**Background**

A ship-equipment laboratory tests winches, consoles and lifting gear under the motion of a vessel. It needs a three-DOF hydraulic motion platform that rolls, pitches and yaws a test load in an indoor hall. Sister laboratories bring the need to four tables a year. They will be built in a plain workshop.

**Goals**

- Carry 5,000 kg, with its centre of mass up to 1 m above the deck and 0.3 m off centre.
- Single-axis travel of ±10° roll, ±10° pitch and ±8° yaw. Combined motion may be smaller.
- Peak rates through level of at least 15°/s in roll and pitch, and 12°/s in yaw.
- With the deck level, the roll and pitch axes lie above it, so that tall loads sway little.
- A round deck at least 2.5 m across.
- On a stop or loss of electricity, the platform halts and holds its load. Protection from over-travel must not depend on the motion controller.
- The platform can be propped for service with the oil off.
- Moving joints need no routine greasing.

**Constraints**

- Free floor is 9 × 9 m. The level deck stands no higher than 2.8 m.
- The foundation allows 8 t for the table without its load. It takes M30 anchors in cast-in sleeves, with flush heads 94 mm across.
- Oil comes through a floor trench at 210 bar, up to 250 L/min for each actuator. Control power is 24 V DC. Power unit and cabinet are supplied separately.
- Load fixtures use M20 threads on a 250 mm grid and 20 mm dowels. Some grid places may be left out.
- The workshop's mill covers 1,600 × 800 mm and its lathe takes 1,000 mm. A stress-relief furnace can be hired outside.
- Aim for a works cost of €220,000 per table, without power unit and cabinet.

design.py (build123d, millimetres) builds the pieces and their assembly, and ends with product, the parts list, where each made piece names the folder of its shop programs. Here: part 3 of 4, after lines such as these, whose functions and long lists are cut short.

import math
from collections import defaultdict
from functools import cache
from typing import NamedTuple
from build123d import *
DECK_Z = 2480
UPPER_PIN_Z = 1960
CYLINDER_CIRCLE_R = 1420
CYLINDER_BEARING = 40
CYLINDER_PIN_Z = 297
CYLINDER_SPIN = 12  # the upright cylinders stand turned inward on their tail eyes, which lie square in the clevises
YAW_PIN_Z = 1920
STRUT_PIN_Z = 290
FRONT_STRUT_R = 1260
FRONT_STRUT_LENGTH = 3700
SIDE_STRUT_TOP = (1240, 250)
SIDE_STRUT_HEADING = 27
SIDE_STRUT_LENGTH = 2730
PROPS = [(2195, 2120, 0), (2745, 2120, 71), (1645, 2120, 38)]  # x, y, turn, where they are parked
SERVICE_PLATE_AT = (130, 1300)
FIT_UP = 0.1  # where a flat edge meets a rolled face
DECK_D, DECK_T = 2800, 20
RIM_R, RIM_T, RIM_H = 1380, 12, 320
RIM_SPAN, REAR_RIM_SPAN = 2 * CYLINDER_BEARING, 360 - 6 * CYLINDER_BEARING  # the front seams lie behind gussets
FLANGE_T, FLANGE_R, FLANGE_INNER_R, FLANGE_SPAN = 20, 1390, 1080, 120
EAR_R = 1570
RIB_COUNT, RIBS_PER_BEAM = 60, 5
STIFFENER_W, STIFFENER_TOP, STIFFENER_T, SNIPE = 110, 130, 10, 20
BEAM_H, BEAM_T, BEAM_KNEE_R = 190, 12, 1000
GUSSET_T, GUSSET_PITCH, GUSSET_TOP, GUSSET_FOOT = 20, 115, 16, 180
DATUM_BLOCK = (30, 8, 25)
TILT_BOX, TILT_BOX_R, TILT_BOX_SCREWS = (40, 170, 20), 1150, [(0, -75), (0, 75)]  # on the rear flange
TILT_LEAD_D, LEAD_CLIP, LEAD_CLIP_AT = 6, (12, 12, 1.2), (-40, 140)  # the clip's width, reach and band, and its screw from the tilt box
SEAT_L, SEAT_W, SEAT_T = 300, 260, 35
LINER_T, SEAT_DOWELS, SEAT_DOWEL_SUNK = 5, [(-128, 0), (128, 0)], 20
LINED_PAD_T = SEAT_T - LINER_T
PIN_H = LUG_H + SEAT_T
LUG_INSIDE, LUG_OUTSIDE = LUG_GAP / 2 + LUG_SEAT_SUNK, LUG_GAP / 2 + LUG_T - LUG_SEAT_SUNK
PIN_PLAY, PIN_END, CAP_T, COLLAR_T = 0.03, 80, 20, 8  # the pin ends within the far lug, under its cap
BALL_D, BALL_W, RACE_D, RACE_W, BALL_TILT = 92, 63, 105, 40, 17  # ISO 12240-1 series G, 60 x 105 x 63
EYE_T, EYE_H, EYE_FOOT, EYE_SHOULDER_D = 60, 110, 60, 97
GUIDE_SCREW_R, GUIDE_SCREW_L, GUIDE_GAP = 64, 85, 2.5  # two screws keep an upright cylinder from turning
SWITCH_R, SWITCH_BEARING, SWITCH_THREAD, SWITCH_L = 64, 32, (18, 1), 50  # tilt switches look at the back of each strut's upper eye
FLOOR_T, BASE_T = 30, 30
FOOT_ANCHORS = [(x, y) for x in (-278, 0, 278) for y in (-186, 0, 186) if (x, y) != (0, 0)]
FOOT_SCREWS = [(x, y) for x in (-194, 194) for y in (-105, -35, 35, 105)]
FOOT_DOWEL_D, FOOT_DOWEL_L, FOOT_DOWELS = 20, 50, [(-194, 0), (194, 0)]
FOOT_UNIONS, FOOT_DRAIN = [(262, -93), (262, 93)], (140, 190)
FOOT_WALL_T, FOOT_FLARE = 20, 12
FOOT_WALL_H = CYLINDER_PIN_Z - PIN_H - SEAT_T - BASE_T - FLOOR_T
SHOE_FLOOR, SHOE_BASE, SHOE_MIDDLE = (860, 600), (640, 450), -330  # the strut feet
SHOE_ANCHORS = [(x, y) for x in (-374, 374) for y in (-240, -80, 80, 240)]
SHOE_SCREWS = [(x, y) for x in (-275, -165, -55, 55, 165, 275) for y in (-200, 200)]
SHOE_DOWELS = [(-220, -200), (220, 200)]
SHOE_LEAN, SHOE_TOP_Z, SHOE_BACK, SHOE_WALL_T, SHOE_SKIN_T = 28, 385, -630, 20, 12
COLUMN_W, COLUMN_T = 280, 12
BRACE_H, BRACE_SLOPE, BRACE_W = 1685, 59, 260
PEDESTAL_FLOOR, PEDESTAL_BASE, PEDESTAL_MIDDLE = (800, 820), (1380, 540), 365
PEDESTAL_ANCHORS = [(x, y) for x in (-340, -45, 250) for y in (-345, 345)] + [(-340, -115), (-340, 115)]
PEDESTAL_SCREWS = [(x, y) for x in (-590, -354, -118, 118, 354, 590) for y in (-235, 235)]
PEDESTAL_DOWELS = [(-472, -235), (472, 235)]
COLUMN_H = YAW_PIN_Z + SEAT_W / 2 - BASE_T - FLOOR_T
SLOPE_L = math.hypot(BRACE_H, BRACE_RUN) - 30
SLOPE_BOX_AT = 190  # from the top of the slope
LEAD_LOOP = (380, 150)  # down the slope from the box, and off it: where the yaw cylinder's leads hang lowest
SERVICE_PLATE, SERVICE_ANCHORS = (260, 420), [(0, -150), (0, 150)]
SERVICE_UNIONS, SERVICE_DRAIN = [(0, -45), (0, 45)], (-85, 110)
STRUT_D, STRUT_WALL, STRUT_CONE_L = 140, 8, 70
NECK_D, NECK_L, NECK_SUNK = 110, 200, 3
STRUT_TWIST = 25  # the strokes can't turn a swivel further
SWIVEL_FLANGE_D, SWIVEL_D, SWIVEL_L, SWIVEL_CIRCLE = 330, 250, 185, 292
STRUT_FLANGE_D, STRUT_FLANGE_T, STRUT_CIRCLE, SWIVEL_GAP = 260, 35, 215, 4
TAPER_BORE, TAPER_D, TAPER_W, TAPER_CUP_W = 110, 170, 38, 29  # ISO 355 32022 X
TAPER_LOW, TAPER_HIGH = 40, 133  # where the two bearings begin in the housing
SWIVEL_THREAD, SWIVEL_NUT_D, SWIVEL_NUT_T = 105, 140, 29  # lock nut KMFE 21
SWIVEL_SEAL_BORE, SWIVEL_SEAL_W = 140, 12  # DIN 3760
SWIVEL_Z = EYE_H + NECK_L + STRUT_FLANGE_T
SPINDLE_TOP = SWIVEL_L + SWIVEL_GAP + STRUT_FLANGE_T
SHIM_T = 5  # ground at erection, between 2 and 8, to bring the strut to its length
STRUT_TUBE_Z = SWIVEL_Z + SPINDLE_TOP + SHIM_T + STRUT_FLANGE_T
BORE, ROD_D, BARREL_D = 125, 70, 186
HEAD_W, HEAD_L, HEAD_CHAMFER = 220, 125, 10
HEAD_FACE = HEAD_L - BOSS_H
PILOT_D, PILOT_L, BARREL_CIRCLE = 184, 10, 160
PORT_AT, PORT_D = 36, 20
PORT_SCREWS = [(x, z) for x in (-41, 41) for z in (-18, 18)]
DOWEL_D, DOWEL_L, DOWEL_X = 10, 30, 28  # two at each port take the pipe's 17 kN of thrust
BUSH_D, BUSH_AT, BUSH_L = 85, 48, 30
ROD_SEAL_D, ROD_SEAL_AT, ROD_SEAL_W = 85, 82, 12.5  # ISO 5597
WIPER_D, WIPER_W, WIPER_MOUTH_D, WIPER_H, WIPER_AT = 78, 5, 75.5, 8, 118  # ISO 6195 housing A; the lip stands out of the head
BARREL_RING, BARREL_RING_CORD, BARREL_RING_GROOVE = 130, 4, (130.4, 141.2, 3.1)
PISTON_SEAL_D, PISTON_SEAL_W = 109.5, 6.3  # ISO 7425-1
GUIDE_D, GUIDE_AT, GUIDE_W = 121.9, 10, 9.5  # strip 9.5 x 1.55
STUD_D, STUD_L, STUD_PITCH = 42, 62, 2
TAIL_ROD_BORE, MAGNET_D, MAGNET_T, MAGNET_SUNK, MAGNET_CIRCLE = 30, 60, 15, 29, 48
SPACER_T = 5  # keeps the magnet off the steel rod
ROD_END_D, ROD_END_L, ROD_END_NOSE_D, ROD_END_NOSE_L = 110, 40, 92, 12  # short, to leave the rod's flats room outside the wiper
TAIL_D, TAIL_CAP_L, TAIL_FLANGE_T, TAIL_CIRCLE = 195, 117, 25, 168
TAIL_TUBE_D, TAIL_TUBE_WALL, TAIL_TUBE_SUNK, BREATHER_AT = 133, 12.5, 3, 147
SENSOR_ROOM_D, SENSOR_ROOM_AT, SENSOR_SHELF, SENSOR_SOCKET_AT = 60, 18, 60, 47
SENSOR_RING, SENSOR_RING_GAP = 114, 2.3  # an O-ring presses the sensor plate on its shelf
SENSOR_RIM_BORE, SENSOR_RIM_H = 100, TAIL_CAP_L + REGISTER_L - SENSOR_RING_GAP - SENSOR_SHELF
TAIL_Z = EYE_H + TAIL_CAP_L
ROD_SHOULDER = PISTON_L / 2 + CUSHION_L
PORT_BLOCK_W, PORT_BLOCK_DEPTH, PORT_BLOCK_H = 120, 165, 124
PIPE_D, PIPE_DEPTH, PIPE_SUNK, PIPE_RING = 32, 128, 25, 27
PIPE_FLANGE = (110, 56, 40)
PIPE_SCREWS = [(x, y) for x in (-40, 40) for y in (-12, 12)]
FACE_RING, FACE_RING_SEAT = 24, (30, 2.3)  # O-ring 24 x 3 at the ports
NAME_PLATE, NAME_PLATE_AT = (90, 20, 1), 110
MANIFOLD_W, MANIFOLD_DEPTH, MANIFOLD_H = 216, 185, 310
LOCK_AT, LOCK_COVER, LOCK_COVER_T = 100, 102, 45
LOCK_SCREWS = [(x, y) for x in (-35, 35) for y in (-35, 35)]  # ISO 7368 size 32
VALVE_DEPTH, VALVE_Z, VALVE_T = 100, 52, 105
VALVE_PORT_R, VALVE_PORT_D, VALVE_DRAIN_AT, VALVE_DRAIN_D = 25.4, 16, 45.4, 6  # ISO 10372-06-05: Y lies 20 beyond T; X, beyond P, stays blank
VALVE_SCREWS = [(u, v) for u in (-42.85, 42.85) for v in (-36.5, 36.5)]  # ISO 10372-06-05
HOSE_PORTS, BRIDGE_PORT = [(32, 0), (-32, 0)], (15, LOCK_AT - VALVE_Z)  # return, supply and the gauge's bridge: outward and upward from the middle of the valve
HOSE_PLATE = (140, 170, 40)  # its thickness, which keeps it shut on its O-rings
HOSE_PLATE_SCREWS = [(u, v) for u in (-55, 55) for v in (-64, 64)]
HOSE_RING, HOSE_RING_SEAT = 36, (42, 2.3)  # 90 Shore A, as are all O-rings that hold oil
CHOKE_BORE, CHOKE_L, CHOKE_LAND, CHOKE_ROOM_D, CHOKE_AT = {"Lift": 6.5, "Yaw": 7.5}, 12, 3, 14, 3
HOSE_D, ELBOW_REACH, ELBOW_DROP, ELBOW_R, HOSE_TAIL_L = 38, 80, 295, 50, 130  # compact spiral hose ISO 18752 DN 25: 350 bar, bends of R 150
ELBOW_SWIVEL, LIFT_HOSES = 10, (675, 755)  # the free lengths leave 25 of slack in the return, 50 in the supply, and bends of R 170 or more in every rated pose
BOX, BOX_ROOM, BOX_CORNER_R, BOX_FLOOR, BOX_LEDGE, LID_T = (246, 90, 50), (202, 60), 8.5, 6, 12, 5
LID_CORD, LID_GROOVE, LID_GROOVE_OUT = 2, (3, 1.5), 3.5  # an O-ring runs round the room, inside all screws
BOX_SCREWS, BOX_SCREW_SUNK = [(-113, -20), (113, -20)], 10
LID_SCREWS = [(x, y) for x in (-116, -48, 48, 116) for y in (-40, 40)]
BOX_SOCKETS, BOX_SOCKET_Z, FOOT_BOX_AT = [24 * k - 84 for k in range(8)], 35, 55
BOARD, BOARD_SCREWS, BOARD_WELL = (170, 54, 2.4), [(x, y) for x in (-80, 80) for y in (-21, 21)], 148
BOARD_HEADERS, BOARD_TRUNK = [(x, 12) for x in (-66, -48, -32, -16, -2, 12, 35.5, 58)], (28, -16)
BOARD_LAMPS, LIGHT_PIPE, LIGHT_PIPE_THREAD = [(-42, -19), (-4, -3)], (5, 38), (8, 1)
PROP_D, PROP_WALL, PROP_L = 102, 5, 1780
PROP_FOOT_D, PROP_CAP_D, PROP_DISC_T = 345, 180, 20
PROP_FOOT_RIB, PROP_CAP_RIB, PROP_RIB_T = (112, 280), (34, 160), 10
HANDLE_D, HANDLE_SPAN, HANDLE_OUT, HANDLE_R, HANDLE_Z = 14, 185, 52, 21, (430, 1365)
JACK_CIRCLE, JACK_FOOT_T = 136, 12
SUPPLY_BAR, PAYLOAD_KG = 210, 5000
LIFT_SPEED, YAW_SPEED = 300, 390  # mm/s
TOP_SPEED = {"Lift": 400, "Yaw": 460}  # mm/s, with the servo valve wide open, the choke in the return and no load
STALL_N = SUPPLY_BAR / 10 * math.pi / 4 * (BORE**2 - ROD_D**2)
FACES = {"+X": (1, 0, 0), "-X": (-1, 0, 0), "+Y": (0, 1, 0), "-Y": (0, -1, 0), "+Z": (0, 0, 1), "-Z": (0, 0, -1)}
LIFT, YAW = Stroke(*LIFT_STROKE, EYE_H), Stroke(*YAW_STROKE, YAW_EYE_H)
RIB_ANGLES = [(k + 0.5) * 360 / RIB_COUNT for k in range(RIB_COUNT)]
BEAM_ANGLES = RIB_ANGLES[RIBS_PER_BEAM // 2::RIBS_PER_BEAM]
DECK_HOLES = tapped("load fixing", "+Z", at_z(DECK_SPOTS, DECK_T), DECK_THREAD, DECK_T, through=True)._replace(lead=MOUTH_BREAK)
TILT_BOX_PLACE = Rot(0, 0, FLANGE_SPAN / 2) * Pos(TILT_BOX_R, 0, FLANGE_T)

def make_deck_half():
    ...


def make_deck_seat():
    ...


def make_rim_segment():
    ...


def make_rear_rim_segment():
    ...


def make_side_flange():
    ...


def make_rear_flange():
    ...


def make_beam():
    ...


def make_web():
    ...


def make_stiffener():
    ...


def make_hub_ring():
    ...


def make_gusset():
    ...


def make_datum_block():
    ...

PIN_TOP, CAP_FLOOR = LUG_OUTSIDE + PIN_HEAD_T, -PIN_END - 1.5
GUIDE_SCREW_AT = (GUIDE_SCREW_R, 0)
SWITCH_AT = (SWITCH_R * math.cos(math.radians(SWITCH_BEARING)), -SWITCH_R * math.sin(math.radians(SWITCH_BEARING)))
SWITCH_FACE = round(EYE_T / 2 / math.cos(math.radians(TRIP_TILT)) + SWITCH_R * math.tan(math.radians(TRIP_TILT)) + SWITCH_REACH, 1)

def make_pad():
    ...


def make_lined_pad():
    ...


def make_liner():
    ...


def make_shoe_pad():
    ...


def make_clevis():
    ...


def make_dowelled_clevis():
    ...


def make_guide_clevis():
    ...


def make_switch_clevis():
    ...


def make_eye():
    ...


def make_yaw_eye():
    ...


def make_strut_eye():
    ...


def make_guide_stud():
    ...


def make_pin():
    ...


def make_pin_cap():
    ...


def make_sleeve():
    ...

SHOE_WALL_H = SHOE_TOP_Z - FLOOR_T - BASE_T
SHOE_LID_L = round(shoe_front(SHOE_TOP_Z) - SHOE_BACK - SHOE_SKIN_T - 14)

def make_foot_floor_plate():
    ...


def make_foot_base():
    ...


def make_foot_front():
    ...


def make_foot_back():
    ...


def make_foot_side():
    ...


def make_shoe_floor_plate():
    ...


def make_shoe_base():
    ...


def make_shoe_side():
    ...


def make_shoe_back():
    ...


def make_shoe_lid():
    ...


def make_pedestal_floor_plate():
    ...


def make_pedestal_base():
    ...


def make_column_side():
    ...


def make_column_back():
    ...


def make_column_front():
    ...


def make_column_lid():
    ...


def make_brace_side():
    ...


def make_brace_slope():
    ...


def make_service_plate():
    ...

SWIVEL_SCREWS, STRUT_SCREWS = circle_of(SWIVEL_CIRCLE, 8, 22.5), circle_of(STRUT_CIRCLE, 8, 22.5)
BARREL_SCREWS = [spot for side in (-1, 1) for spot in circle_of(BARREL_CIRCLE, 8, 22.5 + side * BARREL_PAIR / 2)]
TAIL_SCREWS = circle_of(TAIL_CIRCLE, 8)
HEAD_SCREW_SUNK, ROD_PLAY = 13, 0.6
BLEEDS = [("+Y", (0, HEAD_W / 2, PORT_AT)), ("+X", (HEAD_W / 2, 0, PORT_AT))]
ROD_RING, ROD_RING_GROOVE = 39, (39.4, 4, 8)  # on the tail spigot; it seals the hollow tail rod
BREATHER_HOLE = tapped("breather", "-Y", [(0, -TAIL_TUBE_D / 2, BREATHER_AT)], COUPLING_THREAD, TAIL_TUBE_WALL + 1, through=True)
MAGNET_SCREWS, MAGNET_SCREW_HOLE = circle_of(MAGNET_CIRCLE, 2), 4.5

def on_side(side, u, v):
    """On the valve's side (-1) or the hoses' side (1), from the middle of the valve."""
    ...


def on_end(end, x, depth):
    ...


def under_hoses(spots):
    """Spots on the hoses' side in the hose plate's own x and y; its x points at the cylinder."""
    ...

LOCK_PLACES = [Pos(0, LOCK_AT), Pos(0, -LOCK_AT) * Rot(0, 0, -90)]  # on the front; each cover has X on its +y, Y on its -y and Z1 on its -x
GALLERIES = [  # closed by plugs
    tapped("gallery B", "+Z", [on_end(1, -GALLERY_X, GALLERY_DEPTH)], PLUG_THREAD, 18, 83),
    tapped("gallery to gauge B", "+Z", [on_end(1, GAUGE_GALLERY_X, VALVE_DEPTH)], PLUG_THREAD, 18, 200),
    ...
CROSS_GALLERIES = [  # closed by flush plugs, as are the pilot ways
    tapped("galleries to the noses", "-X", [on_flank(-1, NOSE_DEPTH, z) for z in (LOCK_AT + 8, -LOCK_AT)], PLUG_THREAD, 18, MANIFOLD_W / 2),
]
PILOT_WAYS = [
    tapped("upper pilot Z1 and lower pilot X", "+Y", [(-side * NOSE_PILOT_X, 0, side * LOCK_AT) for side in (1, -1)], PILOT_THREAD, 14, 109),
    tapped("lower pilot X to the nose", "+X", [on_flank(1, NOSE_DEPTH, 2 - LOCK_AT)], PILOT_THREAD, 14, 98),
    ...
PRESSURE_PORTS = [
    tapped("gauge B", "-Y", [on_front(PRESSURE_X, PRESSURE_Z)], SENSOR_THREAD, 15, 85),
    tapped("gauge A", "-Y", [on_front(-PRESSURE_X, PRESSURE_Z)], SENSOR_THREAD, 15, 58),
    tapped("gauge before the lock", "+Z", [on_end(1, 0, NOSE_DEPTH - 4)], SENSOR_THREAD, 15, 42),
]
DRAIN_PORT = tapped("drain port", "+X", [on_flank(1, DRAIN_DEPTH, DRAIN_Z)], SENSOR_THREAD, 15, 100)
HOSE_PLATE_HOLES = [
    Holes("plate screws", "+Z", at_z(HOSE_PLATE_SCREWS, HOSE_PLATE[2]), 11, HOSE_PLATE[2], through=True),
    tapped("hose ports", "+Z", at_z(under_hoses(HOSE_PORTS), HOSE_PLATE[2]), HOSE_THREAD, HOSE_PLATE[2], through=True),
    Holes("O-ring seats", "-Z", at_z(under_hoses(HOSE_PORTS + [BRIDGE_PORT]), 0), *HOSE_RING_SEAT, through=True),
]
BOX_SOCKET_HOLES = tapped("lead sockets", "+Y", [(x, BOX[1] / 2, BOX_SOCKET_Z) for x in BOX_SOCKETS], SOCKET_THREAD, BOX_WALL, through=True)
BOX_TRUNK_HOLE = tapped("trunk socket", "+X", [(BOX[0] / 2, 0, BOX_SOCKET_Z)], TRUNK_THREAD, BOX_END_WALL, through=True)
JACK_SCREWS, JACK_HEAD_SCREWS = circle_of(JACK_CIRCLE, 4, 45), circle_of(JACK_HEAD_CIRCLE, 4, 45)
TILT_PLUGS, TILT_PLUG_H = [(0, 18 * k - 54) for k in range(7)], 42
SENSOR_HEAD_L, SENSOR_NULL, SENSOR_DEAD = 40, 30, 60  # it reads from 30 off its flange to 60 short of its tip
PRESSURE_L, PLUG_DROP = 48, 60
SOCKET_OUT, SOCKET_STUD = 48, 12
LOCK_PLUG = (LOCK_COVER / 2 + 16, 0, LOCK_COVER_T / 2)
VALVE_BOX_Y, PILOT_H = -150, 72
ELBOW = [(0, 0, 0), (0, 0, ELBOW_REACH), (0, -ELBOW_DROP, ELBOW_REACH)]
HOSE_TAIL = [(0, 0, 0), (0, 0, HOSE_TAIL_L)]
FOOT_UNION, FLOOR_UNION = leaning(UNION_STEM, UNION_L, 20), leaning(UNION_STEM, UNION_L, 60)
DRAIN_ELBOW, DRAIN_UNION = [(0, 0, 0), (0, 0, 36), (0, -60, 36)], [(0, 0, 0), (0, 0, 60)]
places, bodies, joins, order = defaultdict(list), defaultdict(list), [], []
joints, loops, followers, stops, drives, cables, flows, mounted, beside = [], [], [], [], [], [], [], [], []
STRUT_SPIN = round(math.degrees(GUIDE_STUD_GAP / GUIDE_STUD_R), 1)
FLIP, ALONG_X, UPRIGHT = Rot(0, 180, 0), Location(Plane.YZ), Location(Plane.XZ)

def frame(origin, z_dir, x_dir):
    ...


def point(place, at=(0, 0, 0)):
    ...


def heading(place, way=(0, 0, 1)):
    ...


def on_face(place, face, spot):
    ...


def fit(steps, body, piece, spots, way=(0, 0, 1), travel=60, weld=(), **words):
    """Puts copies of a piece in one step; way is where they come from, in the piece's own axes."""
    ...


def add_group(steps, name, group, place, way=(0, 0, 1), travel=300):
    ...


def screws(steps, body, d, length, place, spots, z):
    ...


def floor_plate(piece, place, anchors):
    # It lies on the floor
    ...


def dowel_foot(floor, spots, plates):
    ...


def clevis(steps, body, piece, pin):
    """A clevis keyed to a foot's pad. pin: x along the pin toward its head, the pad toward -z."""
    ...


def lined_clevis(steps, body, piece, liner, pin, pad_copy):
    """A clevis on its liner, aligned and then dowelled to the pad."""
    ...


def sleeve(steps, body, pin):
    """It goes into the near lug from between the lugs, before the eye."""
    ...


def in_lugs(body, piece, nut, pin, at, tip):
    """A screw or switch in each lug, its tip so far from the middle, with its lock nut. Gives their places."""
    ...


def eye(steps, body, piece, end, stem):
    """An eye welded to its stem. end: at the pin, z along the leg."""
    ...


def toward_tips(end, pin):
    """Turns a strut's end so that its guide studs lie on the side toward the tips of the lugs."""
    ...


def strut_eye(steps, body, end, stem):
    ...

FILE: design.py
def bearing(steps, body, eye_copy, end, holder, pin):
    race = fit(steps, body, "Bearing race", end * ALONG_X)
    ball = fit([], holder, "Bearing ball", pin * ALONG_X)
    steps[-1]["put"].append(ball)
    joins.append([fit(steps, body, "Circlip", end * ALONG_X * Pos(0, 0, RACE_W / 2 + 0.05)), eye_copy, "snap"])


def pin_up(body, pin):
    along = pin * ALONG_X
    fit(order, body, "Pin", along, travel=LUG_OUTSIDE + PIN_END + 5)
    fit(order, body, "Pin cap", along, (0, 0, -1), LUG_OUTSIDE)
    screws(order, body, 20, 55, along * FLIP, [(0, 0)], CAP_T - CAP_FLOOR)


def junction_box(place, spare):
    """spare: its last socket isn't needed, and is plugged."""
    fit(order, "frame", "Junction box", place)
    screws(order, "frame", 5, 50, place, BOX_SCREWS, BOX[2] - BOX_SCREW_SUNK)
    fit(order, "frame", "Terminal board", place * Pos(0, 0, BOX_LEDGE))
    screws(order, "frame", 3, 8, place, BOARD_SCREWS, BOX_LEDGE + BOARD[2])
    sensor, upper_lock, lower_lock, *others, valve, last = (on_face(place, "+Y", spot) for spot in BOX_SOCKET_HOLES.spots)
    fit(order, "frame", "Lead socket", [sensor, *others], travel=20)
    fit(order, "frame", "Lock socket", [upper_lock, lower_lock], travel=20)
    fit(order, "frame", "Valve socket", valve, travel=20)
    fit(order, "frame", "Blanking plug" if spare else "Tilt socket", last, travel=20)
    fit(order, "frame", "Trunk socket", on_face(place, "+X", BOX_TRUNK_HOLE.spots[0]), travel=20)
    fit(order, "frame", "Lid O-ring", place * Pos(0, 0, BOX[2] - LID_GROOVE[1] / 2))
    fit(order, "frame", "Box lid", place * Pos(0, 0, BOX[2]))
    screws(order, "frame", 4, 12, place, LID_SCREWS, BOX[2] + LID_T)
    fit(order, "frame", "Light pipe", [place * Pos(x, y, BOX[2] + LID_T) for x, y in BOARD_LAMPS], travel=LIGHT_PIPE[1] + 2)
    return place


def unions(place, piece, spots, drain):
    ends = [place * Pos(x, y, FLOOR_T) for x, y in spots + [drain]]
    fit(order, "frame", piece, ends[:2], travel=FLOOR_T + 5)
    fit(order, "frame", "Drain union", ends[2], travel=FLOOR_T + 5)
    return ends


def cylinder_foot(name, pin):
    floor = pin * Pos(0, 0, -CYLINDER_PIN_Z)
    under = floor_plate("Foot floor plate", floor, FOOT_ANCHORS)
    group, walls = [], floor * Pos(0, 0, FLOOR_T + BASE_T)
    base = fit(group, "frame", "Foot base", floor * Pos(0, 0, FLOOR_T))
    front, back = (walls * Rot(0, 0, turn) * UPRIGHT * Pos(0, 0, SEAT_W / 2 - FOOT_WALL_T) for turn in (0, 180))
    ends = [fit(group, "frame", piece, spot, (0, 1, 0), weld=[base]) for piece, spot in (("Foot front", front), ("Foot back", back))]
    sides = fit(group, "frame", "Foot side", [walls * Rot(0, 0, turn) * ALONG_X * Pos(0, FOOT_WALL_H / 2, SEAT_L / 2 - FOOT_WALL_T) for turn in (0, 180)], (0, 1, 0), 120, [base, *ends])
    fit(group, "frame", "Pad", pin * Pos(0, 0, -PIN_H), weld=ends + sides)
    add_group(order, f"{name} foot", group, floor)
    screws(order, "frame", 20, 55, floor, FOOT_SCREWS, FLOOR_T + BASE_T)
    dowel_foot(floor, FOOT_DOWELS, [under] * 2)
    clevis(order, "frame", "Guide clevis", pin)
    sleeve(order, "frame", pin)
    return unions(floor, "Foot union", FOOT_UNIONS, FOOT_DRAIN), junction_box(back * Pos(0, FOOT_BOX_AT, FOOT_WALL_T), True)


def strut_foot(name, ground):
    """ground: under the pin, x toward the platform. Gives the clevis's place."""
    floor = ground * Pos(SHOE_MIDDLE, 0)
    under = floor_plate("Shoe floor plate", floor, SHOE_ANCHORS)
    seat = ground * Pos(0, 0, STRUT_PIN_Z) * Rot(0, 90 - SHOE_LEAN, 0) * Rot(0, 0, 90)
    group, walls = [], ground * Pos(0, 0, FLOOR_T + BASE_T)
    base = fit(group, "frame", "Shoe base", floor * Pos(0, 0, FLOOR_T))
    sides = fit(group, "frame", "Shoe side", [walls * UPRIGHT * Pos(0, 0, z) for z in (SEAT_L / 2, -SEAT_L / 2 - SHOE_WALL_T)], (0, 1, 0), weld=[base])
    fit(group, "frame", "Shoe pad", seat * Pos(0, 0, -PIN_H), weld=sides)
    back = fit(group, "frame", "Shoe back", walls * ALONG_X * Pos(0, SHOE_WALL_H / 2, SHOE_BACK), (0, 0, -1), weld=[base, *sides])
    fit(group, "frame", "Shoe lid", ground * Pos(SHOE_BACK + SHOE_SKIN_T + SHOE_LID_L / 2, 0, SHOE_TOP_Z - SHOE_SKIN_T), weld=[back, *sides])
    add_group(order, f"{name} foot", group, floor)
    screws(order, "frame", 20, 55, floor, SHOE_SCREWS, FLOOR_T + BASE_T)
    dowel_foot(floor, SHOE_DOWELS, [under] * 2)
    pin = seat * Rot(0, 0, 180 * (heading(seat, (1, 0, 0))[1] > 0.1))
    clevis(order, "frame", "Clevis", pin)
    sleeve(order, "frame", pin)
    return pin


def pedestal(pin):
    x, y, _ = point(pin, (0, 0, -PIN_H - LINER_T))
    floor, walls, group = Pos(x + PEDESTAL_MIDDLE, y), Pos(x, y, FLOOR_T + BASE_T), []
    under = [floor_plate("Pedestal floor plate", floor * Rot(0, 0, turn) * Pos(-PEDESTAL_FLOOR[0] / 2 - 1, 0), PEDESTAL_ANCHORS) for turn in (0, 180)]
    base = fit(group, "frame", "Pedestal base", floor * Pos(0, 0, FLOOR_T))
    standing = Rot(0, 0, 90)
    sides = fit(group, "frame", "Column side", [walls * UPRIGHT * Pos(-COLUMN_W / 2, COLUMN_H / 2, z) * standing for z in (SEAT_L / 2, -SEAT_L / 2 - COLUMN_T)], (1, 0, 0), weld=[base])
    back = fit(group, "frame", "Column back", walls * ALONG_X * Pos(0, COLUMN_H / 2, -COLUMN_W) * standing, (0, 0, -1), weld=[base, *sides])
    front = fit(group, "frame", "Column front", walls * ALONG_X * Pos(0, (COLUMN_H - SEAT_W) / 2, -COLUMN_T) * standing, weld=[base, *sides])
    pad_copy = fit(group, "frame", "Pedestal pad", pin * Pos(0, 0, -PIN_H - SEAT_T), weld=[front, *sides])
    fit(group, "frame", "Column lid", walls * Pos((COLUMN_T - COLUMN_W - LINED_PAD_T) / 2, 0, COLUMN_H - COLUMN_T), weld=[back, pad_copy, *sides])
    cheeks = fit(group, "frame", "Brace side", [walls * UPRIGHT * Pos(0, 0, z) for z in (BRACE_W / 2 - COLUMN_T, -BRACE_W / 2)], (1, 1, 0), weld=[base, front])
    slope = walls * Pos(0, 0, BRACE_H) * Rot(0, BRACE_SLOPE, 0) * Pos(15, 0)
    fit(group, "frame", "Brace slope", slope * Pos(SLOPE_L / 2, 0), weld=cheeks)
    add_group(order, "pedestal", group, floor)
    screws(order, "frame", 20, 55, floor, PEDESTAL_SCREWS, FLOOR_T + BASE_T)
    dowel_foot(floor, PEDESTAL_DOWELS, under)
    lined_clevis(order, "frame", "Pedestal clevis", "Pedestal liner", pin, pad_copy)
    sleeve(order, "frame", pin)
    service = Pos(SERVICE_PLATE_AT)
    floor_plate("Service plate", service, SERVICE_ANCHORS)
    return unions(service, "Floor union", SERVICE_UNIONS, SERVICE_DRAIN), junction_box(slope * Pos(SLOPE_BOX_AT, 0, COLUMN_T) * Rot(0, 0, -90), False)


def leg_ends(lower, upper):
    """Places at both pins with z along the leg toward the other pin."""
    way = upper.position - lower.position
    return frame(lower.position, way, heading(lower, (1, 0, 0))), frame(upper.position, -way, heading(upper, (1, 0, 0)))


def ball(name, on, moves, end, turn=BALL_TILT):
    reach = {"tilt": [-BALL_TILT, BALL_TILT], "lean": [-BALL_TILT, BALL_TILT], "turn": [-turn, turn]}
    joints.append({"name": name, "type": "ball", "on": on, "moves": moves, "at": point(end), "axis": heading(end), "range": reach})


def nearest(piece, place):
    spots = places[piece]
    return f"{piece}-{1 + min(range(len(spots)), key=lambda k: round((spots[k].position - place.position).length))}"


def guided(joint, end, follower, leader):
    """A turn about a strut that the guide studs and the lugs at this end set."""
    followers.append({"joint": joint, "between": [nearest(follower, end), nearest(leader, end)], "pushed": True})

def strut(name, lower, upper, piece, length):
    foot, (leg, top) = f"{name} swivel", leg_ends(lower, upper)
    low_end, high_end = toward_tips(leg, lower), toward_tips(top, upper)
    steps, neck, shaft, tip = [], [], [], []
    stem = fit(neck, foot, "Swivel neck", leg * Pos(0, 0, EYE_H))
    fit(neck, foot, "Swivel base", leg * Pos(0, 0, EYE_H + NECK_L), weld=[stem])
    bearing(neck, foot, strut_eye(neck, foot, low_end, stem), low_end, "frame", lower)
    drum = leg * Pos(0, 0, SWIVEL_Z)
    housing = fit(steps, foot, "Swivel housing", drum)
    cones = []
    for spot in (drum * Pos(0, 0, TAPER_LOW), drum * Pos(0, 0, TAPER_HIGH + TAPER_W) * FLIP):
        joins.append([fit(steps, foot, "Taper cup", spot, (0, 0, -1), 90), housing, "press"])
        cones.append(fit([], name, "Taper cone", spot))
        steps[-1]["put"].append(cones[-1])
    joins.append([fit(steps, foot, "Swivel seal", drum * Pos(0, 0, SWIVEL_L - SWIVEL_SEAL_W)), housing, "press"])
    fit(steps, name, "Swivel spindle", drum, travel=SWIVEL_L)
    fit(steps, name, "Lock nut", drum * Pos(0, 0, TAPER_LOW - SWIVEL_NUT_T), (0, 0, -1))
    add_group(steps, f"{name} neck", neck, leg, (0, 0, -1), 60)
    screws(steps, foot, 16, 60, drum, SWIVEL_SCREWS, STRUT_FLANGE_T)
    flange = fit(shaft, name, "Strut flange", drum * Pos(0, 0, SPINDLE_TOP + SHIM_T))
    pipe = fit(shaft, name, piece, leg * Pos(0, 0, STRUT_TUBE_Z), weld=[flange])
    cone = fit(tip, name, "Strut cone", leg * Pos(0, 0, length - EYE_H - STRUT_CONE_L), weld=[pipe])
    top_eye = strut_eye(tip, name, high_end, cone)
    add_group(shaft, f"{name} tip", tip, leg, travel=60)
    bearing(shaft, name, top_eye, high_end, "platform", upper)
    fit(steps, name, "Strut shim", drum * Pos(0, 0, SPINDLE_TOP))
    add_group(steps, f"{name} tube", shaft, leg, travel=60)
    screws(steps, name, 16, 70, drum, STRUT_SCREWS, SPINDLE_TOP + SHIM_T + STRUT_FLANGE_T)
    add_group(order, name, steps, leg)
    pin_up("frame", lower)
    ball(f"{name} foot", "frame", foot, leg, STRUT_SPIN)
    joints.append({"name": f"{name} twist", "type": "hinge", "on": foot, "moves": name, "at": point(drum), "axis": heading(drum), "range": [-STRUT_TWIST, STRUT_TWIST]})
    return top


def head(steps, body, name, place, stroke):
    group = []
    block = fit(group, body, "Head", place)
    joins.append([fit(group, body, "Bush", place * Pos(0, 0, BUSH_AT), (0, 0, -1), BUSH_AT + BUSH_L + 5), block, "press"])
    joins.append([fit(group, body, "Rod seal", place * Pos(0, 0, ROD_SEAL_AT + 1)), block, "press"])  # folded and sprung into its groove
    fit(group, body, "Wiper", place * Pos(0, 0, WIPER_AT))
    fit(group, body, "Barrel O-ring", place * Pos(0, 0, PILOT_L + BARREL_RING_GROOVE[2] / 2), (0, 0, -1))
    fit(group, body, "Port O-ring", on_face(place, "-Y", (0, FACE_RING_SEAT[1] / 2 - HEAD_W / 2, PORT_AT)))
    for x in (-DOWEL_X, DOWEL_X):
        joins.append([fit(group, body, "Dowel", on_face(place, "-Y", (x, (DOWEL_L - HEAD_W) / 2, PORT_AT))), block, "press"])
    joins.append([fit(group, body, "Dowel", place * Pos(-BARREL_CIRCLE / 2, 0, PILOT_L - DOWEL_L / 2), (0, 0, -1)), block, "press"])
    for piece, (face, spot) in zip(("Test coupling", "Bleed screw"), BLEEDS):
        fit(group, body, piece, on_face(place, face, spot))
    add_group(steps, name, group, place, travel=stroke.rod + 50)
    screws(steps, body, 12, 120, place, BARREL_SCREWS, HEAD_FACE - HEAD_SCREW_SUNK)
    return block


def tail_screws(steps, body, seat):
    """They come in from either side, between the two flanges."""
    for side in (1, -1):
        path = [Vector(heading(seat)) * 50, Vector(heading(seat, (side, 0, 0))) * 130]
        fit(steps, body, "Screw M10x45", [seat * Pos(x, y, TAIL_FLANGE_T) for x, y in TAIL_SCREWS if (x > 1e-6) == (side > 0)], path=[list(move) for move in path])


def valve_set(steps, body, kind, leg, stroke):
    """Manifold, pipe, port block, valves and sensors. Gives the places of the manifold, valves, pressure sensors, hose fittings and drain elbow."""
    block, port = (leg * Pos(0, -HEAD_W / 2, z) for z in (stroke.rear_z - PORT_AT, stroke.front_z + PORT_AT))
    blocks = []
    fit(blocks, body, "Manifold", block, (0, -1, 0))
    for piece, ways in (("Plug", GALLERIES), ("Flush plug", CROSS_GALLERIES), ("Pilot plug", PILOT_WAYS)):
        for holes in ways:
            fit(blocks, body, piece, [on_face(block, holes.face, spot) for spot in holes.spots], travel=20)
    group, seat = [], block * Pos(on_end(1, 0, PIPE_DEPTH))
    flange = fit(group, body, "Pipe flange", seat)
    fit(group, body, f"{kind} pipe", seat * Pos(0, 0, PIPE_SUNK), weld=[flange])
    fit(group, body, "Port O-ring", seat * Pos(0, 0, FACE_RING_SEAT[1] / 2), (0, 0, -1))
    fit(group, body, "Pipe O-ring", seat * Pos(0, 0, PIPE_SUNK + stroke.pipe - 11))
    add_group(blocks, f"{body} pipe", group, seat, travel=60)
    screws(blocks, body, 10, 55, seat, PIPE_SCREWS, PIPE_FLANGE[2])
    fit(blocks, body, "Port block", port)
    add_group(steps, f"{body} blocks", blocks, block, (0, -1, 0), 60)
    screws(steps, body, 12, 190, block * UPRIGHT, PORT_SCREWS, MANIFOLD_DEPTH - 13)
    screws(steps, body, 12, 170, port * UPRIGHT, PORT_SCREWS, PORT_BLOCK_DEPTH - 13)
    front = block * UPRIGHT * Pos(0, 0, MANIFOLD_DEPTH)
    locks = [front * place for place in LOCK_PLACES]
    fit(steps, body, "Lock valve", locks, travel=90)
    for lock in locks:
        screws(steps, body, 16, 50, lock, LOCK_SCREWS, LOCK_COVER_T - 17)
    fit(steps, body, "Test coupling", front)
    gauges = [block * frame(port.spots[0], FACES[port.face], x) for port, x in zip(PRESSURE_PORTS, ((1, 0, 0), (1, 0, 0), (0, 1, 0)))]
    for gauge in gauges:
        fit(steps, body, "Pressure sensor", gauge, travel=20)
        steps[-1]["put"].append(fit([], body, "Pressure plug", gauge * Pos(0, 0, PRESSURE_L)))
    valve = block * frame(on_side(-1, 0, 0), (-1, 0, 0), (0, -1, 0))
    fit(steps, body, "Servo valve", valve)
    screws(steps, body, 10, 120, valve, VALVE_SCREWS, VALVE_T)
    group, side = [], block * frame(on_side(1, 0, 0), (1, 0, 0), (0, 1, 0))
    fit(group, body, "Hose plate", side)
    fit(group, body, f"{kind} choke", side * Pos(*under_hoses(HOSE_PORTS)[0], CHOKE_AT), travel=HOSE_PLATE[2])
    fit(group, body, "Plate O-ring", [side * Pos(x, y, HOSE_RING_SEAT[1] / 2) for x, y, _ in HOSE_PLATE_HOLES[2].spots], (0, 0, -1))
    add_group(steps, f"{body} hose plate", group, side, travel=60)
    screws(steps, body, 10, 55, side, HOSE_PLATE_SCREWS, HOSE_PLATE[2])
    drain = block * frame(DRAIN_PORT.spots[0], (1, 0, 0), (0, 1, 0))
    fit(steps, body, "Drain elbow", drain)
    hoses = [side * Pos(x, y, HOSE_PLATE[2]) * Rot(0, 0, -ELBOW_SWIVEL) for x, y in under_hoses(HOSE_PORTS)]
    fit(steps, body, "Hose elbow" if kind == "Lift" else "Hose tail", hoses)
    return {"block": block, "locks": locks, "gauges": gauges, "valve": valve, "hoses": hoses, "drain": drain}


def oil_ways(block, leg, stroke):
    """Return and supply at the servo valve, its ports A and B to the two sides of the piston, and its pilot's drain."""
    at_valve = lambda u, v: point(block * Pos(3, 0), on_side(-1, u, v))
    beside_rod = lambda z: point(leg, (0, (BORE + ROD_D) / 4, stroke.piston_z + z))
    ways = [(point(block * Pos(-3, 0), on_side(1, u, v)), at_valve(math.copysign(VALVE_PORT_R, u), 0)) for u, v in HOSE_PORTS]
    ways += [(at_valve(0, side * VALVE_PORT_R), beside_rod(side * stroke.outward)) for side in (1, -1)]
    flows.extend({"of": "oil", "bar": SUPPLY_BAR, "in": start, "out": end, "bore": 12} for start, end in ways)
    flows.append({"of": "oil", "bar": 2, "in": at_valve(VALVE_DRAIN_AT, 0), "out": point(block * Pos(-20, 0), DRAIN_PORT.spots[0]), "bore": 4})


def cylinder(name, lower, upper, kind, stroke, speed, spin=0):
    body, rod, (square, top) = f"{name} barrel", f"{name} rod", leg_ends(lower, upper)
    leg = square * Rot(0, 0, spin)
    steps, moving, end, cover, tail = [], [], [], [], []
    barrel = fit(steps, body, f"{kind} barrel", leg * Pos(0, 0, stroke.rear_z - PILOT_L))
    middle, hollow = leg * Pos(0, 0, stroke.piston_z), leg * Pos(0, 0, stroke.tail_rod_z)
    piston = fit(moving, rod, "Piston", middle)
    fit(moving, rod, "Piston seal", middle * Pos(0, 0, 0.65 - PISTON_SEAL_W / 2), travel=130)
    for turn in (Pos(), FLIP):
        fit(moving, rod, "Guide strip", middle * turn * Pos(0, 0, GUIDE_AT + 0.1), travel=130)
    fit(moving, rod, "Rod O-ring", middle * Pos(0, 0, -ROD_SHOULDER - sum(ROD_RING_GROOVE[1:]) / 2), (0, 0, -1), STUD_L)
    fit(moving, rod, f"{kind} tail rod", hollow, (0, 0, -1), STUD_L + 5)
    fit(moving, rod, "Magnet spacer", hollow * Pos(0, 0, MAGNET_SUNK - SPACER_T), (0, 0, -1))
    fit(moving, rod, "Ring magnet", hollow * Pos(0, 0, MAGNET_SUNK - SPACER_T - MAGNET_T), (0, 0, -1))
    screws(moving, rod, 4, 25, hollow * FLIP, MAGNET_SCREWS, MAGNET_T + SPACER_T - MAGNET_SUNK)
    fit(moving, rod, f"{kind} rod", middle * Pos(0, 0, ROD_SHOULDER), travel=STUD_L + 5)
    add_group(steps, rod, moving, leg, travel=stroke.front_z - stroke.tail_rod_z + 20)
    rear = head(steps, body, f"{name} rear head", leg * Pos(0, 0, stroke.rear_z) * FLIP, stroke)
    front = head(steps, body, f"{name} front head", leg * Pos(0, 0, stroke.front_z), stroke)
    stem = fit(end, rod, "Rod end" if kind == "Lift" else "Yaw rod end", top * Pos(0, 0, stroke.eye + ROD_END_L) * FLIP)
    bearing(end, rod, eye(end, rod, "Eye" if kind == "Lift" else "Yaw eye", top, stem), top, "platform", upper)
    add_group(steps, f"{name} rod end", end, leg, travel=STUD_L + 5)
    seats = [leg * Pos(0, 0, TAIL_Z), leg * Pos(0, 0, stroke.rear_z - HEAD_FACE) * FLIP]
    tail_tube = leg * Pos(0, 0, TAIL_Z + TAIL_FLANGE_T - TAIL_TUBE_SUNK)
    pipe = fit(cover, body, f"{kind} tail tube", tail_tube)
    for seat in seats:
        fit(cover, body, "Tail flange", seat, (0, 0, -1), weld=[pipe])
    add_group(steps, f"{name} tail tube", cover, leg, (0, 0, -1), stroke.outward + 20)
    tail_screws(steps, body, seats[1])
    cap = fit(tail, body, "Tail cap", leg * Pos(0, 0, EYE_H))
    bearing(tail, body, eye(tail, body, "Tail eye", square, cap), square, "frame", lower)
    sensor, shelf, withdrawn = [], leg * Pos(0, 0, EYE_H + SENSOR_SHELF), stroke.sensor + SENSOR_NULL + SENSOR_DEAD + 10
    fit(sensor, body, "Sensor plate", shelf)
    fit(sensor, body, f"{kind} position sensor", shelf, (0, 0, -1), withdrawn)
    add_group(tail, f"{name} sensor", sensor, leg, travel=90)
    fit(tail, body, "Sensor O-ring", shelf * Pos(0, 0, SENSOR_RIM_H + SENSOR_RING_GAP / 2), travel=withdrawn)
    outlet = on_face(leg, "-Y", (0, 2 - TAIL_D / 2, EYE_H + SENSOR_SOCKET_AT))
    fit(tail, body, "Sensor socket", outlet)
    add_group(steps, f"{name} tail cap", tail, leg, (0, 0, -1), withdrawn)
    tail_screws(steps, body, seats[0])
    fit(steps, body, "Breather", on_face(tail_tube, "-Y", BREATHER_HOLE.spots[0]))
    ends = valve_set(steps, body, kind, leg, stroke)
    oil_ways(ends["block"], leg, stroke)
    joins.append([fit(steps, body, "Name plate", leg * Pos(0, -HEAD_W / 2, stroke.front_z + NAME_PLATE_AT) * UPRIGHT), front, "glue"])
    add_group(order, f"{name} cylinder", steps, leg)
    pin_up("frame", lower)
    if kind == "Lift":
        in_lugs("frame", "Guide screw", "Guide nut", lower, GUIDE_SCREW_AT, EYE_T / 2 + GUIDE_GAP)
    ball(f"{name} tail", "frame", body, square, round(math.degrees(GUIDE_GAP / GUIDE_SCREW_R)) if kind == "Lift" else BALL_TILT)
    joints.append({"name": name, "type": "slide", "on": body, "moves": rod, "at": point(middle), "axis": heading(leg), "range": [-stroke.inward, stroke.outward]})
    loops.append({"between": [rod, "platform"], "type": "ball", "at": point(top), "axis": heading(top)})
    stops.extend({"joint": name, "at": at, "between": [piston, other]} for at, other in ((-stroke.inward, rear), (stroke.outward, front)))
    # Rated at the force that servo valve and choke leave at this speed; the brake is the two lock valves.
    drives.append({"joint": name, "by": [barrel, piston], "rated": round(STALL_N * (1 - (speed / TOP_SPEED[kind]) ** 2), -3), "peak": round(STALL_N, -3), "speed": speed, "brake": True})
    return {**ends, "body": body, "leg": leg, "outlet": outlet, "shelf": shelf}


def platform(pins, feet):
    """Gives the places of the tilt switches and of their box."""
    steps, body = [], "platform"
    under = Pos(0, 0, DECK_Z - DECK_T - RIM_H)
    radial = lambda bearing_angle: under * Rot(0, 0, bearing_angle - 90)
    halves = [fit(steps, body, "Deck half", Pos(0, 0, DECK_Z - DECK_T))]
    halves.append(fit(steps, body, "Deck half", Pos(0, 0, DECK_Z - DECK_T) * Rot(0, 0, 180), weld=halves))
    deck_over = lambda angle: halves[math.cos(math.radians(angle)) > 0]
    hub = fit(steps, body, "Hub ring", under * Pos(0, 0, RIM_H - BEAM_H), (0, 0, -1), weld=halves)
    rims, seams = [], [-CYLINDER_BEARING, CYLINDER_BEARING, 180 - REAR_RIM_SPAN / 2, 180 + REAR_RIM_SPAN / 2]
    rim_at = lambda angle: rims[sum((angle + CYLINDER_BEARING) % 360 - CYLINDER_BEARING > seam for seam in seams[1:])]
    for k, over in enumerate((halves[1:], halves, halves[:1], halves)):
        rims.append(fit(steps, body, "Rear rim segment" if k == 2 else "Rim segment", radial(seams[k]), (0, 0, -1), RIM_H + 10, over + rims[-1:] + rims[:k == 3]))
    ribs, pin_angles = [], {name: math.degrees(math.atan2(pin.position.X, -pin.position.Y)) % 360 for name, pin in pins.items()}
    over_strut = lambda angle: any(abs((angle - at + 180) % 360 - 180) < 360 / RIB_COUNT for name, at in pin_angles.items() if "strut" in name)
    for angle in RIB_ANGLES:
        piece = "Beam" if angle in BEAM_ANGLES else "Web" if over_strut(angle) else "Stiffener"
        spot = radial(angle) * UPRIGHT * Pos(0, 0, -(STIFFENER_T if piece == "Stiffener" else BEAM_T) / 2)
        ribs.append(fit(steps, body, piece, spot, (0, -1, 0), RIM_H + 10, [deck_over(angle), rim_at(angle)] + [hub] * (piece == "Beam")))
    flanges = []
    for k, (piece, spot) in enumerate((("Side flange", radial(0) * Pos(0, 0, -FLANGE_T)), ("Rear flange", radial(120) * Pos(0, 0, -FLANGE_T)), ("Side flange", radial(0) * Rot(180, 0, 0)))):
        standing = ribs[k * RIB_COUNT // 3:(k + 1) * RIB_COUNT // 3]
        flanges.append(fit(steps, body, piece, spot, (0, 0, 1 if k == 2 else -1), weld=[*{rim_at(k * FLANGE_SPAN + angle): 0 for angle in (10, 110)}, *standing, *flanges]))
    for angle, flange in zip((CYLINDER_BEARING, 180, -CYLINDER_BEARING), flanges):
        for side in (-GUSSET_PITCH, 0, GUSSET_PITCH):
            root = math.sqrt(RIM_R**2 - max(abs(side) - GUSSET_T / 2, 0) ** 2) + FIT_UP
            fit(steps, body, "Gusset", radial(angle) * Pos(root, side) * UPRIGHT * Pos(0, 0, -GUSSET_T / 2), (1, 0, 0), 220, [flange, rim_at(angle + math.degrees(side / RIM_R))])
    pads = {}
    for name, pin in pins.items():
        above = [flanges[0], flanges[2]] if name == "front strut" else [flanges[int(pin_angles[name] // FLANGE_SPAN)]]
        pads[name] = fit(steps, body, "Upper pad", pin * Pos(0, 0, -PIN_H - SEAT_T), weld=above)
    for name, reach in (("front strut", FRONT_STRUT_R + SEAT_W / 2), ("left", EAR_R), ("right", EAR_R)):
        block = Rot(0, 0, pin_angles[name]) * Pos(0, -reach - DATUM_BLOCK[1] / 2, UPPER_PIN_Z + PIN_H + LINER_T + 1)
        fit(steps, body, "Datum block", block, (0, -1, 0), weld=[pads[name]])
    backs = {name: pin * Rot(0, 0, 180 * (Vector(heading(pin, (0, 1, 0))).dot(feet[name].position - pin.position) > 0)) for name, pin in pins.items() if "strut" in name}
    for name, pin in pins.items():
        lined_clevis(steps, body, "Switch clevis" if name in backs else "Upper clevis", "Upper liner", backs.get(name, pin), pads[name])
        sleeve(steps, body, pin)
    for half, place in zip(halves, places["Deck half"]):  # bedded in steel-filled epoxy; the load's screws pass through them
        joins.extend([seat, half, "glue"] for seat in fit(steps, body, "Deck seat", [place * Pos(spot) for spot in DECK_HOLES.spots]))
    box = radial(FLANGE_SPAN) * Pos(0, 0, -FLANGE_T) * TILT_BOX_PLACE
    way_in = [Vector(heading(box, way)) * travel for way, travel in (((0, 0, 1), 30), ((-1, 0, 0), 200), ((0, 0, -1), 400))]
    fit(steps, body, "Tilt box", box, path=[list(move) for move in way_in])
    fit(steps, body, "Screw M5x20", [box * Pos(x, y, TILT_BOX[2] - 10) for x, y in TILT_BOX_SCREWS], path=[list(move) for move in way_in])
    fit(steps, body, "Lead clip", box * Pos(LEAD_CLIP_AT), path=[list(move) for move in way_in])
    fit(steps, body, "Screw M5x20", box * Pos(*LEAD_CLIP_AT, LEAD_CLIP[2]), path=[list(move) for move in way_in])
    add_group(order, "platform", steps, Pos())
    for pin in pins.values():
        pin_up(body, pin)
    return {name: in_lugs(body, "Tilt switch", "Switch nut", back, SWITCH_AT, SWITCH_FACE) for name, back in backs.items()}, box


def prop(number, place):
    steps, top = [], place * Pos(0, 0, PROP_DISC_T + PROP_L)
    foot = fit(steps, "frame", "Prop foot", place)
    post = fit(steps, "frame", "Prop tube", place * Pos(0, 0, PROP_DISC_T), weld=[foot])
    cap = fit(steps, "frame", "Prop cap", top, weld=[post])
    rib = Pos(PROP_D / 2, 0) * UPRIGHT * Pos(0, 0, -PROP_RIB_T / 2)
    for turn in range(0, 360, 90):
        fit(steps, "frame", "Prop foot rib", place * Pos(0, 0, PROP_DISC_T) * Rot(0, 0, turn) * rib, (1, 0, 0), 140, [foot, post])
        fit(steps, "frame", "Prop cap rib", top * FLIP * Rot(0, 0, turn) * rib, (1, 0, 0), weld=[cap, post])
    for turn in (0, 180):
        fit(steps, "frame", "Handle", [place * Rot(0, 0, turn) * Pos(PROP_D / 2, 0, z) * UPRIGHT for z in HANDLE_Z], (1, 0, 0), weld=[post])
    fit(steps, "frame", "Jack", top * Pos(0, 0, PROP_DISC_T) * Rot(0, 0, 90 * (number - 1)))
    screws(steps, "frame", 10, 30, top, JACK_SCREWS, PROP_DISC_T + JACK_FOOT_T)
    add_group(order, f"prop {number}", steps, place)
    beside.extend(copy for step in steps for copy in step["put"])


def via(body, place, at, way):
    return [body, point(place, at), heading(place, way)]


def run(d, finish, *through):
    cables.append({"d": d, "finish": finish, "through": list(through)})


def into_fitting(place, points):
    return via("frame", place, points[-1], Vector(points[-2]) - Vector(points[-1]))


def leads(ends, box, count):
    """Lays the wires inside valve, tail cap and box. Gives the starts of the cylinder's seven leads, and the box's sockets."""
    body, down = ends["body"], (0, -1, 0)
    run(5, "grey plastic", via(body, ends["valve"], (0, -70, VALVE_T + 55), down), via(body, ends["valve"], (0, -130, VALVE_T + 20), (0, 0, -1)))
    run(5, "grey plastic", via(body, ends["shelf"], (0, -23, SENSOR_SOCKET_AT - SENSOR_SHELF), down), via(body, ends["outlet"], (0, 0, -SOCKET_STUD), (0, 0, 1)))
    for x, header in zip(BOX_SOCKETS[:count], BOARD_HEADERS):
        run(3, "grey plastic", via("frame", box, (x, BOX[1] / 2 - SOCKET_STUD, BOX_SOCKET_Z), down), via("frame", box, (*header, BOX_LEDGE + BOARD[2]), (0, 0, -1)))
    run(4, "grey plastic", via("frame", box, (BOX[0] / 2 - SOCKET_STUD, 0, BOX_SOCKET_Z), (-1, 0, 0)), via("frame", box, (*BOARD_TRUNK, BOX_LEDGE + BOARD[2]), (0, 0, -1)))
    starts = [via(body, ends["outlet"], (0, 0, SOCKET_OUT), (0, 0, 1)),
              *(via(body, lock, LOCK_PLUG, (1, 0, 0)) for lock in ends["locks"]),
              *(via(body, gauge, (0, -PLUG_DROP, PRESSURE_L + 14), down) for gauge in ends["gauges"]),
              via(body, ends["valve"], (-20, VALVE_BOX_Y - 45, 72), down)]
    return starts, [via("frame", box, (x, BOX[1] / 2 + SOCKET_OUT, BOX_SOCKET_Z), down) for x in BOX_SOCKETS]


def bowed(start, end, length):
    """The middle of a hose of this length, which bows toward the cylinder and the front."""
    a, b = Vector(start[1]), Vector(end[1])
    bow = Vector(-0.9, -0.4, -0.2) * math.sqrt(length**2 - (b - a).length ** 2) / 3
    return via(start[0], Pos(), (a + b) / 2 + bow, b - a)


def lift_lines(ends, floor_unions, box):
    body, leg, down = ends["body"], ends["leg"], (0, 0, -1)
    ways = [[((50, -185, 170), (1, 0.3, 0.2)), ((112, -30, 190), (0.1, 1, 0)), ((100, 170, 170), (0, 1, -0.3))],
            [((122, -325, 730), down), ((122, -325, 560), (0, 0.1, -1)), ((112, -150, 380), (0, 1, -0.6)), ((108, 30, 290), (0, 1, -0.4))],
            [((40, -260, 420), (0.5, 0.7, -0.7)), ((104, -90, 330), (0.1, 1, -0.4)), ((96, 60, 275), (-0.1, 1, -0.4))],
            [((88, -310, 470), (0, 0.7, -1)), ((96, -110, 365), (0, 1, -0.4)), ((88, 70, 300), (-0.2, 1, -0.4))],
            [((-40, -270, 430), (0.8, 0.7, -0.6)), ((84, -100, 345), (0.3, 1, -0.3)), ((78, 80, 325), (-0.3, 1, -0.4))],
            [((150, -150, 850), (0.3, 0.3, -1)), ((160, -90, 600), (0, 0.2, -1)), ((110, 60, 380), (-0.4, 1, -0.9))],
            [((-172, -130, 270), (0.1, 0.5, -1)), ((-140, 90, 140), (0.3, 1, -0.3))]]
    for k, (start, socket, way) in enumerate(zip(*leads(ends, box, len(ways)), ways)):
        run(12 if k == 6 else 6, "black rubber", start, *(via(body, leg, *spot) for spot in way), socket)
    for elbow, union, length in zip(ends["hoses"], floor_unions, LIFT_HOSES):
        start, end = via(body, elbow, ELBOW[-1], (0, -1, 0)), into_fitting(union, FOOT_UNION)
        run(HOSE_D, "black rubber", start, bowed(start, end, length), end)
    run(14, "black rubber", via(body, ends["drain"], DRAIN_ELBOW[-1], (0, -1, 0)), via(body, leg, (160, -60, 370), (0.1, 1, -0.7)),
        via(body, leg, (170, 80, 270), (0, 0.8, -1)), into_fitting(floor_unions[2], DRAIN_UNION))


def tilt_lines(switches, box):
    """From each switch in past the flange and under the beams to the tilt box. Gives the start of the box's own lead."""
    plugs = iter(TILT_PLUGS)
    for name in ("right strut", "front strut", "left strut"):
        for switch in sorted(switches[name], key=lambda spot: (-spot.position.X, -spot.position.Y)):
            start, plug = switch * Pos(0, 0, SWITCH_L + 4), box * Pos(*next(plugs), TILT_BOX[2] + TILT_PLUG_H)
            inward = -Vector(start.position.X, start.position.Y).normalized()
            edge = inward * (40 - FLANGE_INNER_R) + (start.position - inward * start.position.dot(inward))
            ahead = Vector(plug.position.X - edge.X, plug.position.Y - edge.Y).normalized()
            run(4, "yellow plastic", via("platform", start, (0, 0, 0), (0, 0, 1)), via("platform", Pos(), edge + Vector(heading(start)) * 40 + (0, 0, 60), inward + (0, 0, 0.8)),
                via("platform", Pos(), (edge.X + 200 * ahead.X, edge.Y + 200 * ahead.Y, DECK_Z - DECK_T - BEAM_H - 10), ahead),
                via("platform", plug, (-220, 0, 55), (1, 0, 0)), via("platform", plug, (0, 0, 0), (0, 0, -1)))
    plug = box * Pos(*next(plugs), TILT_BOX[2] + TILT_PLUG_H)
    clip = box * Pos(LEAD_CLIP_AT) * Pos(0, LEAD_CLIP[1], TILT_LEAD_D / 2 + LEAD_CLIP[2])
    return [via("platform", plug, (0, 0, 0), (0, 0, 1)), via("platform", plug, (35, 45, 45), (0.6, 0.8, 0)), via("platform", clip, (95, -10, 45), (0, 0.3, -1)),
            *(via("platform", clip, (x, 0, 0), (-1, 0, 0)) for x in (40, 0, -50)), via("platform", Pos(), (-600, 820, 2130), (-1, 0, -0.5))]


def yaw_lines(ends, floor_unions, box, tilt_lead):
    body, leg, back, world = ends["body"], ends["leg"], (0, 0, -1), Pos()
    ways = [[((-60, -330, 260), (0, -1, 0.3))],
            [((110, -370, 880), (0, -0.6, -1)), ((70, -440, 480), (-0.2, -0.3, -1))],
            [((-10, -390, 480), (0, -0.6, -1))],
            [((50, -420, 480), (0, -0.4, -1))],
            [((-60, -410, 500), (0, -0.4, -1))],
            [((125, -300, 1050), (0, -1, -0.6)), ((100, -420, 800), (-0.1, -0.2, -1)), ((30, -460, 480), (-0.2, -0.2, -1))],
            [((-140, -330, 480), (0.2, -0.9, -1))]]
    starts, sockets = leads(ends, box, len(ways) + 1)
    sags = [via("frame", box, (x, *LEAD_LOOP), (0, -0.6, -1)) for x in BOX_SOCKETS]
    for k, (start, way) in enumerate(zip(starts, ways)):
        run(12 if k == 6 else 6, "black rubber", start, *(via(body, leg, *spot) for spot in way), sags[k], sockets[k])
    run(TILT_LEAD_D, "black rubber", *tilt_lead, via("frame", world, (-1150, 950, 1560), (-1, 0.4, -0.1)),
        via("frame", box, (BOX_SOCKETS[-1], 235, 150), (0, -0.6, -1)), sockets[-1])
    for k, (tail, union) in enumerate(zip(ends["hoses"], floor_unions)):
        y = 1930 + 55 * k
        run(HOSE_D, "#6b6238 rubber", via(body, tail, HOSE_TAIL[-1], (0, 0, 1)), via("frame", world, (-1190, y, 1380), (0.1, 0, -1)),
            via("frame", world, (-720, y - 320, 560), (1, -0.5, -0.8)), into_fitting(union, FLOOR_UNION))
    run(14, "black rubber", via(body, ends["drain"], DRAIN_ELBOW[-1], (0, -1, 0)), via("frame", world, (-1700, 1610, 1600), (-0.1, 0.2, -1)),
        via("frame", world, (-1620, 1610, 700), (0.3, 0, -1)), via("frame", world, (-950, 1600, 90), (1, 0, -0.05)),
        via("frame", world, (-200, 1450, 160), (1, -0.2, 0.2)), into_fitting(floor_unions[2], DRAIN_UNION))
    run(36, "#7a7058 rubber", via("frame", box, (BOX[0] / 2 + SOCKET_OUT + 22, 0, BOX_SOCKET_Z), (1, 0, 0)), via("frame", world, (-2060, 1040, 1390), back),
        via("frame", world, (-2070, 1050, 700), back), via("frame", world, (-2130, 1000, 210), (-0.3, -0.4, -1)), via("frame", world, (-2230, 800, 20), (-0.3, -1, -0.1)))

def lay_out():
    bodies["frame"] = []
    upper, lower, services = {}, {}, {}
    drop = UPPER_PIN_Z - STRUT_PIN_Z
    struts = {"front strut": ((0, -FRONT_STRUT_R), 90, FRONT_STRUT_LENGTH, "Front strut tube"),
              "left strut": ((-SIDE_STRUT_TOP[0], SIDE_STRUT_TOP[1]), -SIDE_STRUT_HEADING, SIDE_STRUT_LENGTH, "Side strut tube"),
              "right strut": (SIDE_STRUT_TOP, 180 + SIDE_STRUT_HEADING, SIDE_STRUT_LENGTH, "Side strut tube")}
    for name, (top, inward, length, _) in struts.items():
        lower[name] = strut_foot(name, Pos(top) * Rot(0, 0, inward) * Pos(-math.sqrt(length**2 - drop**2), 0))
        upper[name] = frame((*top, UPPER_PIN_Z), (0, 0, -1), heading(lower[name], (1, 0, 0)))
    for name, side in (("left", -1), ("right", 1)):
        upper[name] = Rot(0, 0, side * CYLINDER_BEARING) * frame((0, -CYLINDER_CIRCLE_R, UPPER_PIN_Z), (0, 0, -1), (0, -1, 0))
        lower[name] = Pos(*point(upper[name])[:2], CYLINDER_PIN_Z)
        services[name] = cylinder_foot(name, lower[name])
    upper["yaw"] = frame((0, CYLINDER_CIRCLE_R, UPPER_PIN_Z), (0, 0, -1), (0, 1, 0))
    lower["yaw"] = frame((-math.sqrt(YAW.length**2 - (UPPER_PIN_Z - YAW_PIN_Z) ** 2), CYLINDER_CIRCLE_R, YAW_PIN_Z), (1, 0, 0), (0, -1, 0))
    services["yaw"] = pedestal(lower["yaw"])
    for name, (_, _, length, piece) in struts.items():
        top = strut(name, lower[name], upper[name], piece, length)
        if name == "front strut":
            ball("front strut top", name, "platform", top, STRUT_SPIN)
        else:
            loops.append({"between": [name, "platform"], "type": "ball", "at": point(top), "axis": heading(top)})
    legs = {"left": cylinder("left", lower["left"], upper["left"], "Lift", LIFT, LIFT_SPEED, CYLINDER_SPIN),
            "right": cylinder("right", lower["right"], upper["right"], "Lift", LIFT, LIFT_SPEED, -CYLINDER_SPIN),
            "yaw": cylinder("yaw", lower["yaw"], upper["yaw"], "Yaw", YAW, YAW_SPEED, 180)}
    switches, tilt_box = platform(upper, lower)
    guided("front strut foot.turn", lower["front strut"], "Guide stud", "Clevis")
    guided("front strut top.turn", upper["front strut"], "Switch clevis", "Guide stud")
    for name in ("left strut", "right strut"):
        guided(f"{name} twist", upper[name], "Guide stud", "Switch clevis")
    for number, (x, y, turn) in enumerate(PROPS, 1):
        prop(number, Pos(x, y) * Rot(0, 0, turn))
    for name in ("left", "right"):
        lift_lines(legs[name], *services[name])
    yaw_lines(legs["yaw"], *services["yaw"], tilt_lines(switches, tilt_box))


def copies(piece, shape):
    return [place * shape for place in places[piece]]


def thread(male, d, pitch, z0, z1):
    return {"male": male, "d": d, "pitch": pitch, "from": [0, 0, z0], "to": [0, 0, z1]}


def made(folder, material, finish, shape=None):
    return {"folder": folder, "material": material, "finish": finish, **({"threads": [thread(*t) for t in shape.threads]} if shape else {})}


def bought(name, finish, material="steel", stud=None, length=0, **words):
    return {"bought": name, "finish": finish, "material": material, **({"threads": [thread(True, *stud, 0, -length)]} if stud else {}), **words}


if __name__ == "__main__":
    lay_out()
    assembly = Compound(children=[
        *copies("Deck half", make_deck_half()),  # Deck half
        *copies("Rim segment", make_rim_segment()),  # Rim segment
        *copies("Rear rim segment", make_rear_rim_segment()),  # Rear rim segment
        *copies("Side flange", make_side_flange()),  # Side flange
        *copies("Rear flange", make_rear_flange()),  # Rear flange
        *copies("Beam", make_beam()),  # Beam
        *copies("Web", make_web()),  # Web
        *copies("Stiffener", make_stiffener()),  # Stiffener
        *copies("Hub ring", make_hub_ring()),  # Hub ring
        *copies("Gusset", make_gusset()),  # Gusset
        *copies("Datum block", make_datum_block()),  # Datum block
        *copies("Deck seat", make_deck_seat()),  # Deck seat
        *copies("Upper pad", make_lined_pad()),  # Upper pad
        *copies("Upper liner", make_liner()),  # Upper liner
        *copies("Upper clevis", make_dowelled_clevis()),  # Upper clevis
        *copies("Pedestal pad", make_lined_pad()),  # Pedestal pad
        *copies("Pedestal liner", make_liner()),  # Pedestal liner
        *copies("Pedestal clevis", make_dowelled_clevis()),  # Pedestal clevis
        *copies("Switch clevis", make_switch_clevis()),  # Switch clevis
        *copies("Pad", make_pad()),  # Pad
        *copies("Clevis", make_clevis()),  # Clevis
        *copies("Guide clevis", make_guide_clevis()),  # Guide clevis
        *copies("Eye", make_eye()),  # Eye
        *copies("Tail eye", make_eye()),  # Tail eye
        *copies("Yaw eye", make_yaw_eye()),  # Yaw eye
        *copies("Strut eye", make_strut_eye()),  # Strut eye
        *copies("Guide stud", make_guide_stud()),  # Guide stud
        *copies("Pin", make_pin()),  # Pin
        *copies("Pin cap", make_pin_cap()),  # Pin cap
        *copies("Sleeve", make_sleeve()),  # Sleeve
        *copies("Foot floor plate", make_foot_floor_plate()),  # Foot floor plate
        *copies("Foot base", make_foot_base()),  # Foot base
        *copies("Foot front", make_foot_front()),  # Foot front
        *copies("Foot back", make_foot_back()),  # Foot back
        *copies("Foot side", make_foot_side()),  # Foot side
        *copies("Shoe floor plate", make_shoe_floor_plate()),  # Shoe floor plate
        *copies("Shoe base", make_shoe_base()),  # Shoe base
        *copies("Shoe side", make_shoe_side()),  # Shoe side
        *copies("Shoe pad", make_shoe_pad()),  # Shoe pad
        *copies("Shoe back", make_shoe_back()),  # Shoe back
        *copies("Shoe lid", make_shoe_lid()),  # Shoe lid
        *copies("Pedestal floor plate", make_pedestal_floor_plate()),  # Pedestal floor plate
        *copies("Pedestal base", make_pedestal_base()),  # Pedestal base
        *copies("Column side", make_column_side()),  # Column side
        *copies("Column back", make_column_back()),  # Column back
        *copies("Column front", make_column_front()),  # Column front
        *copies("Column lid", make_column_lid()),  # Column lid
        *copies("Brace side", make_brace_side()),  # Brace side
        *copies("Brace slope", make_brace_slope()),  # Brace slope
        *copies("Service plate", make_service_plate()),  # Service plate
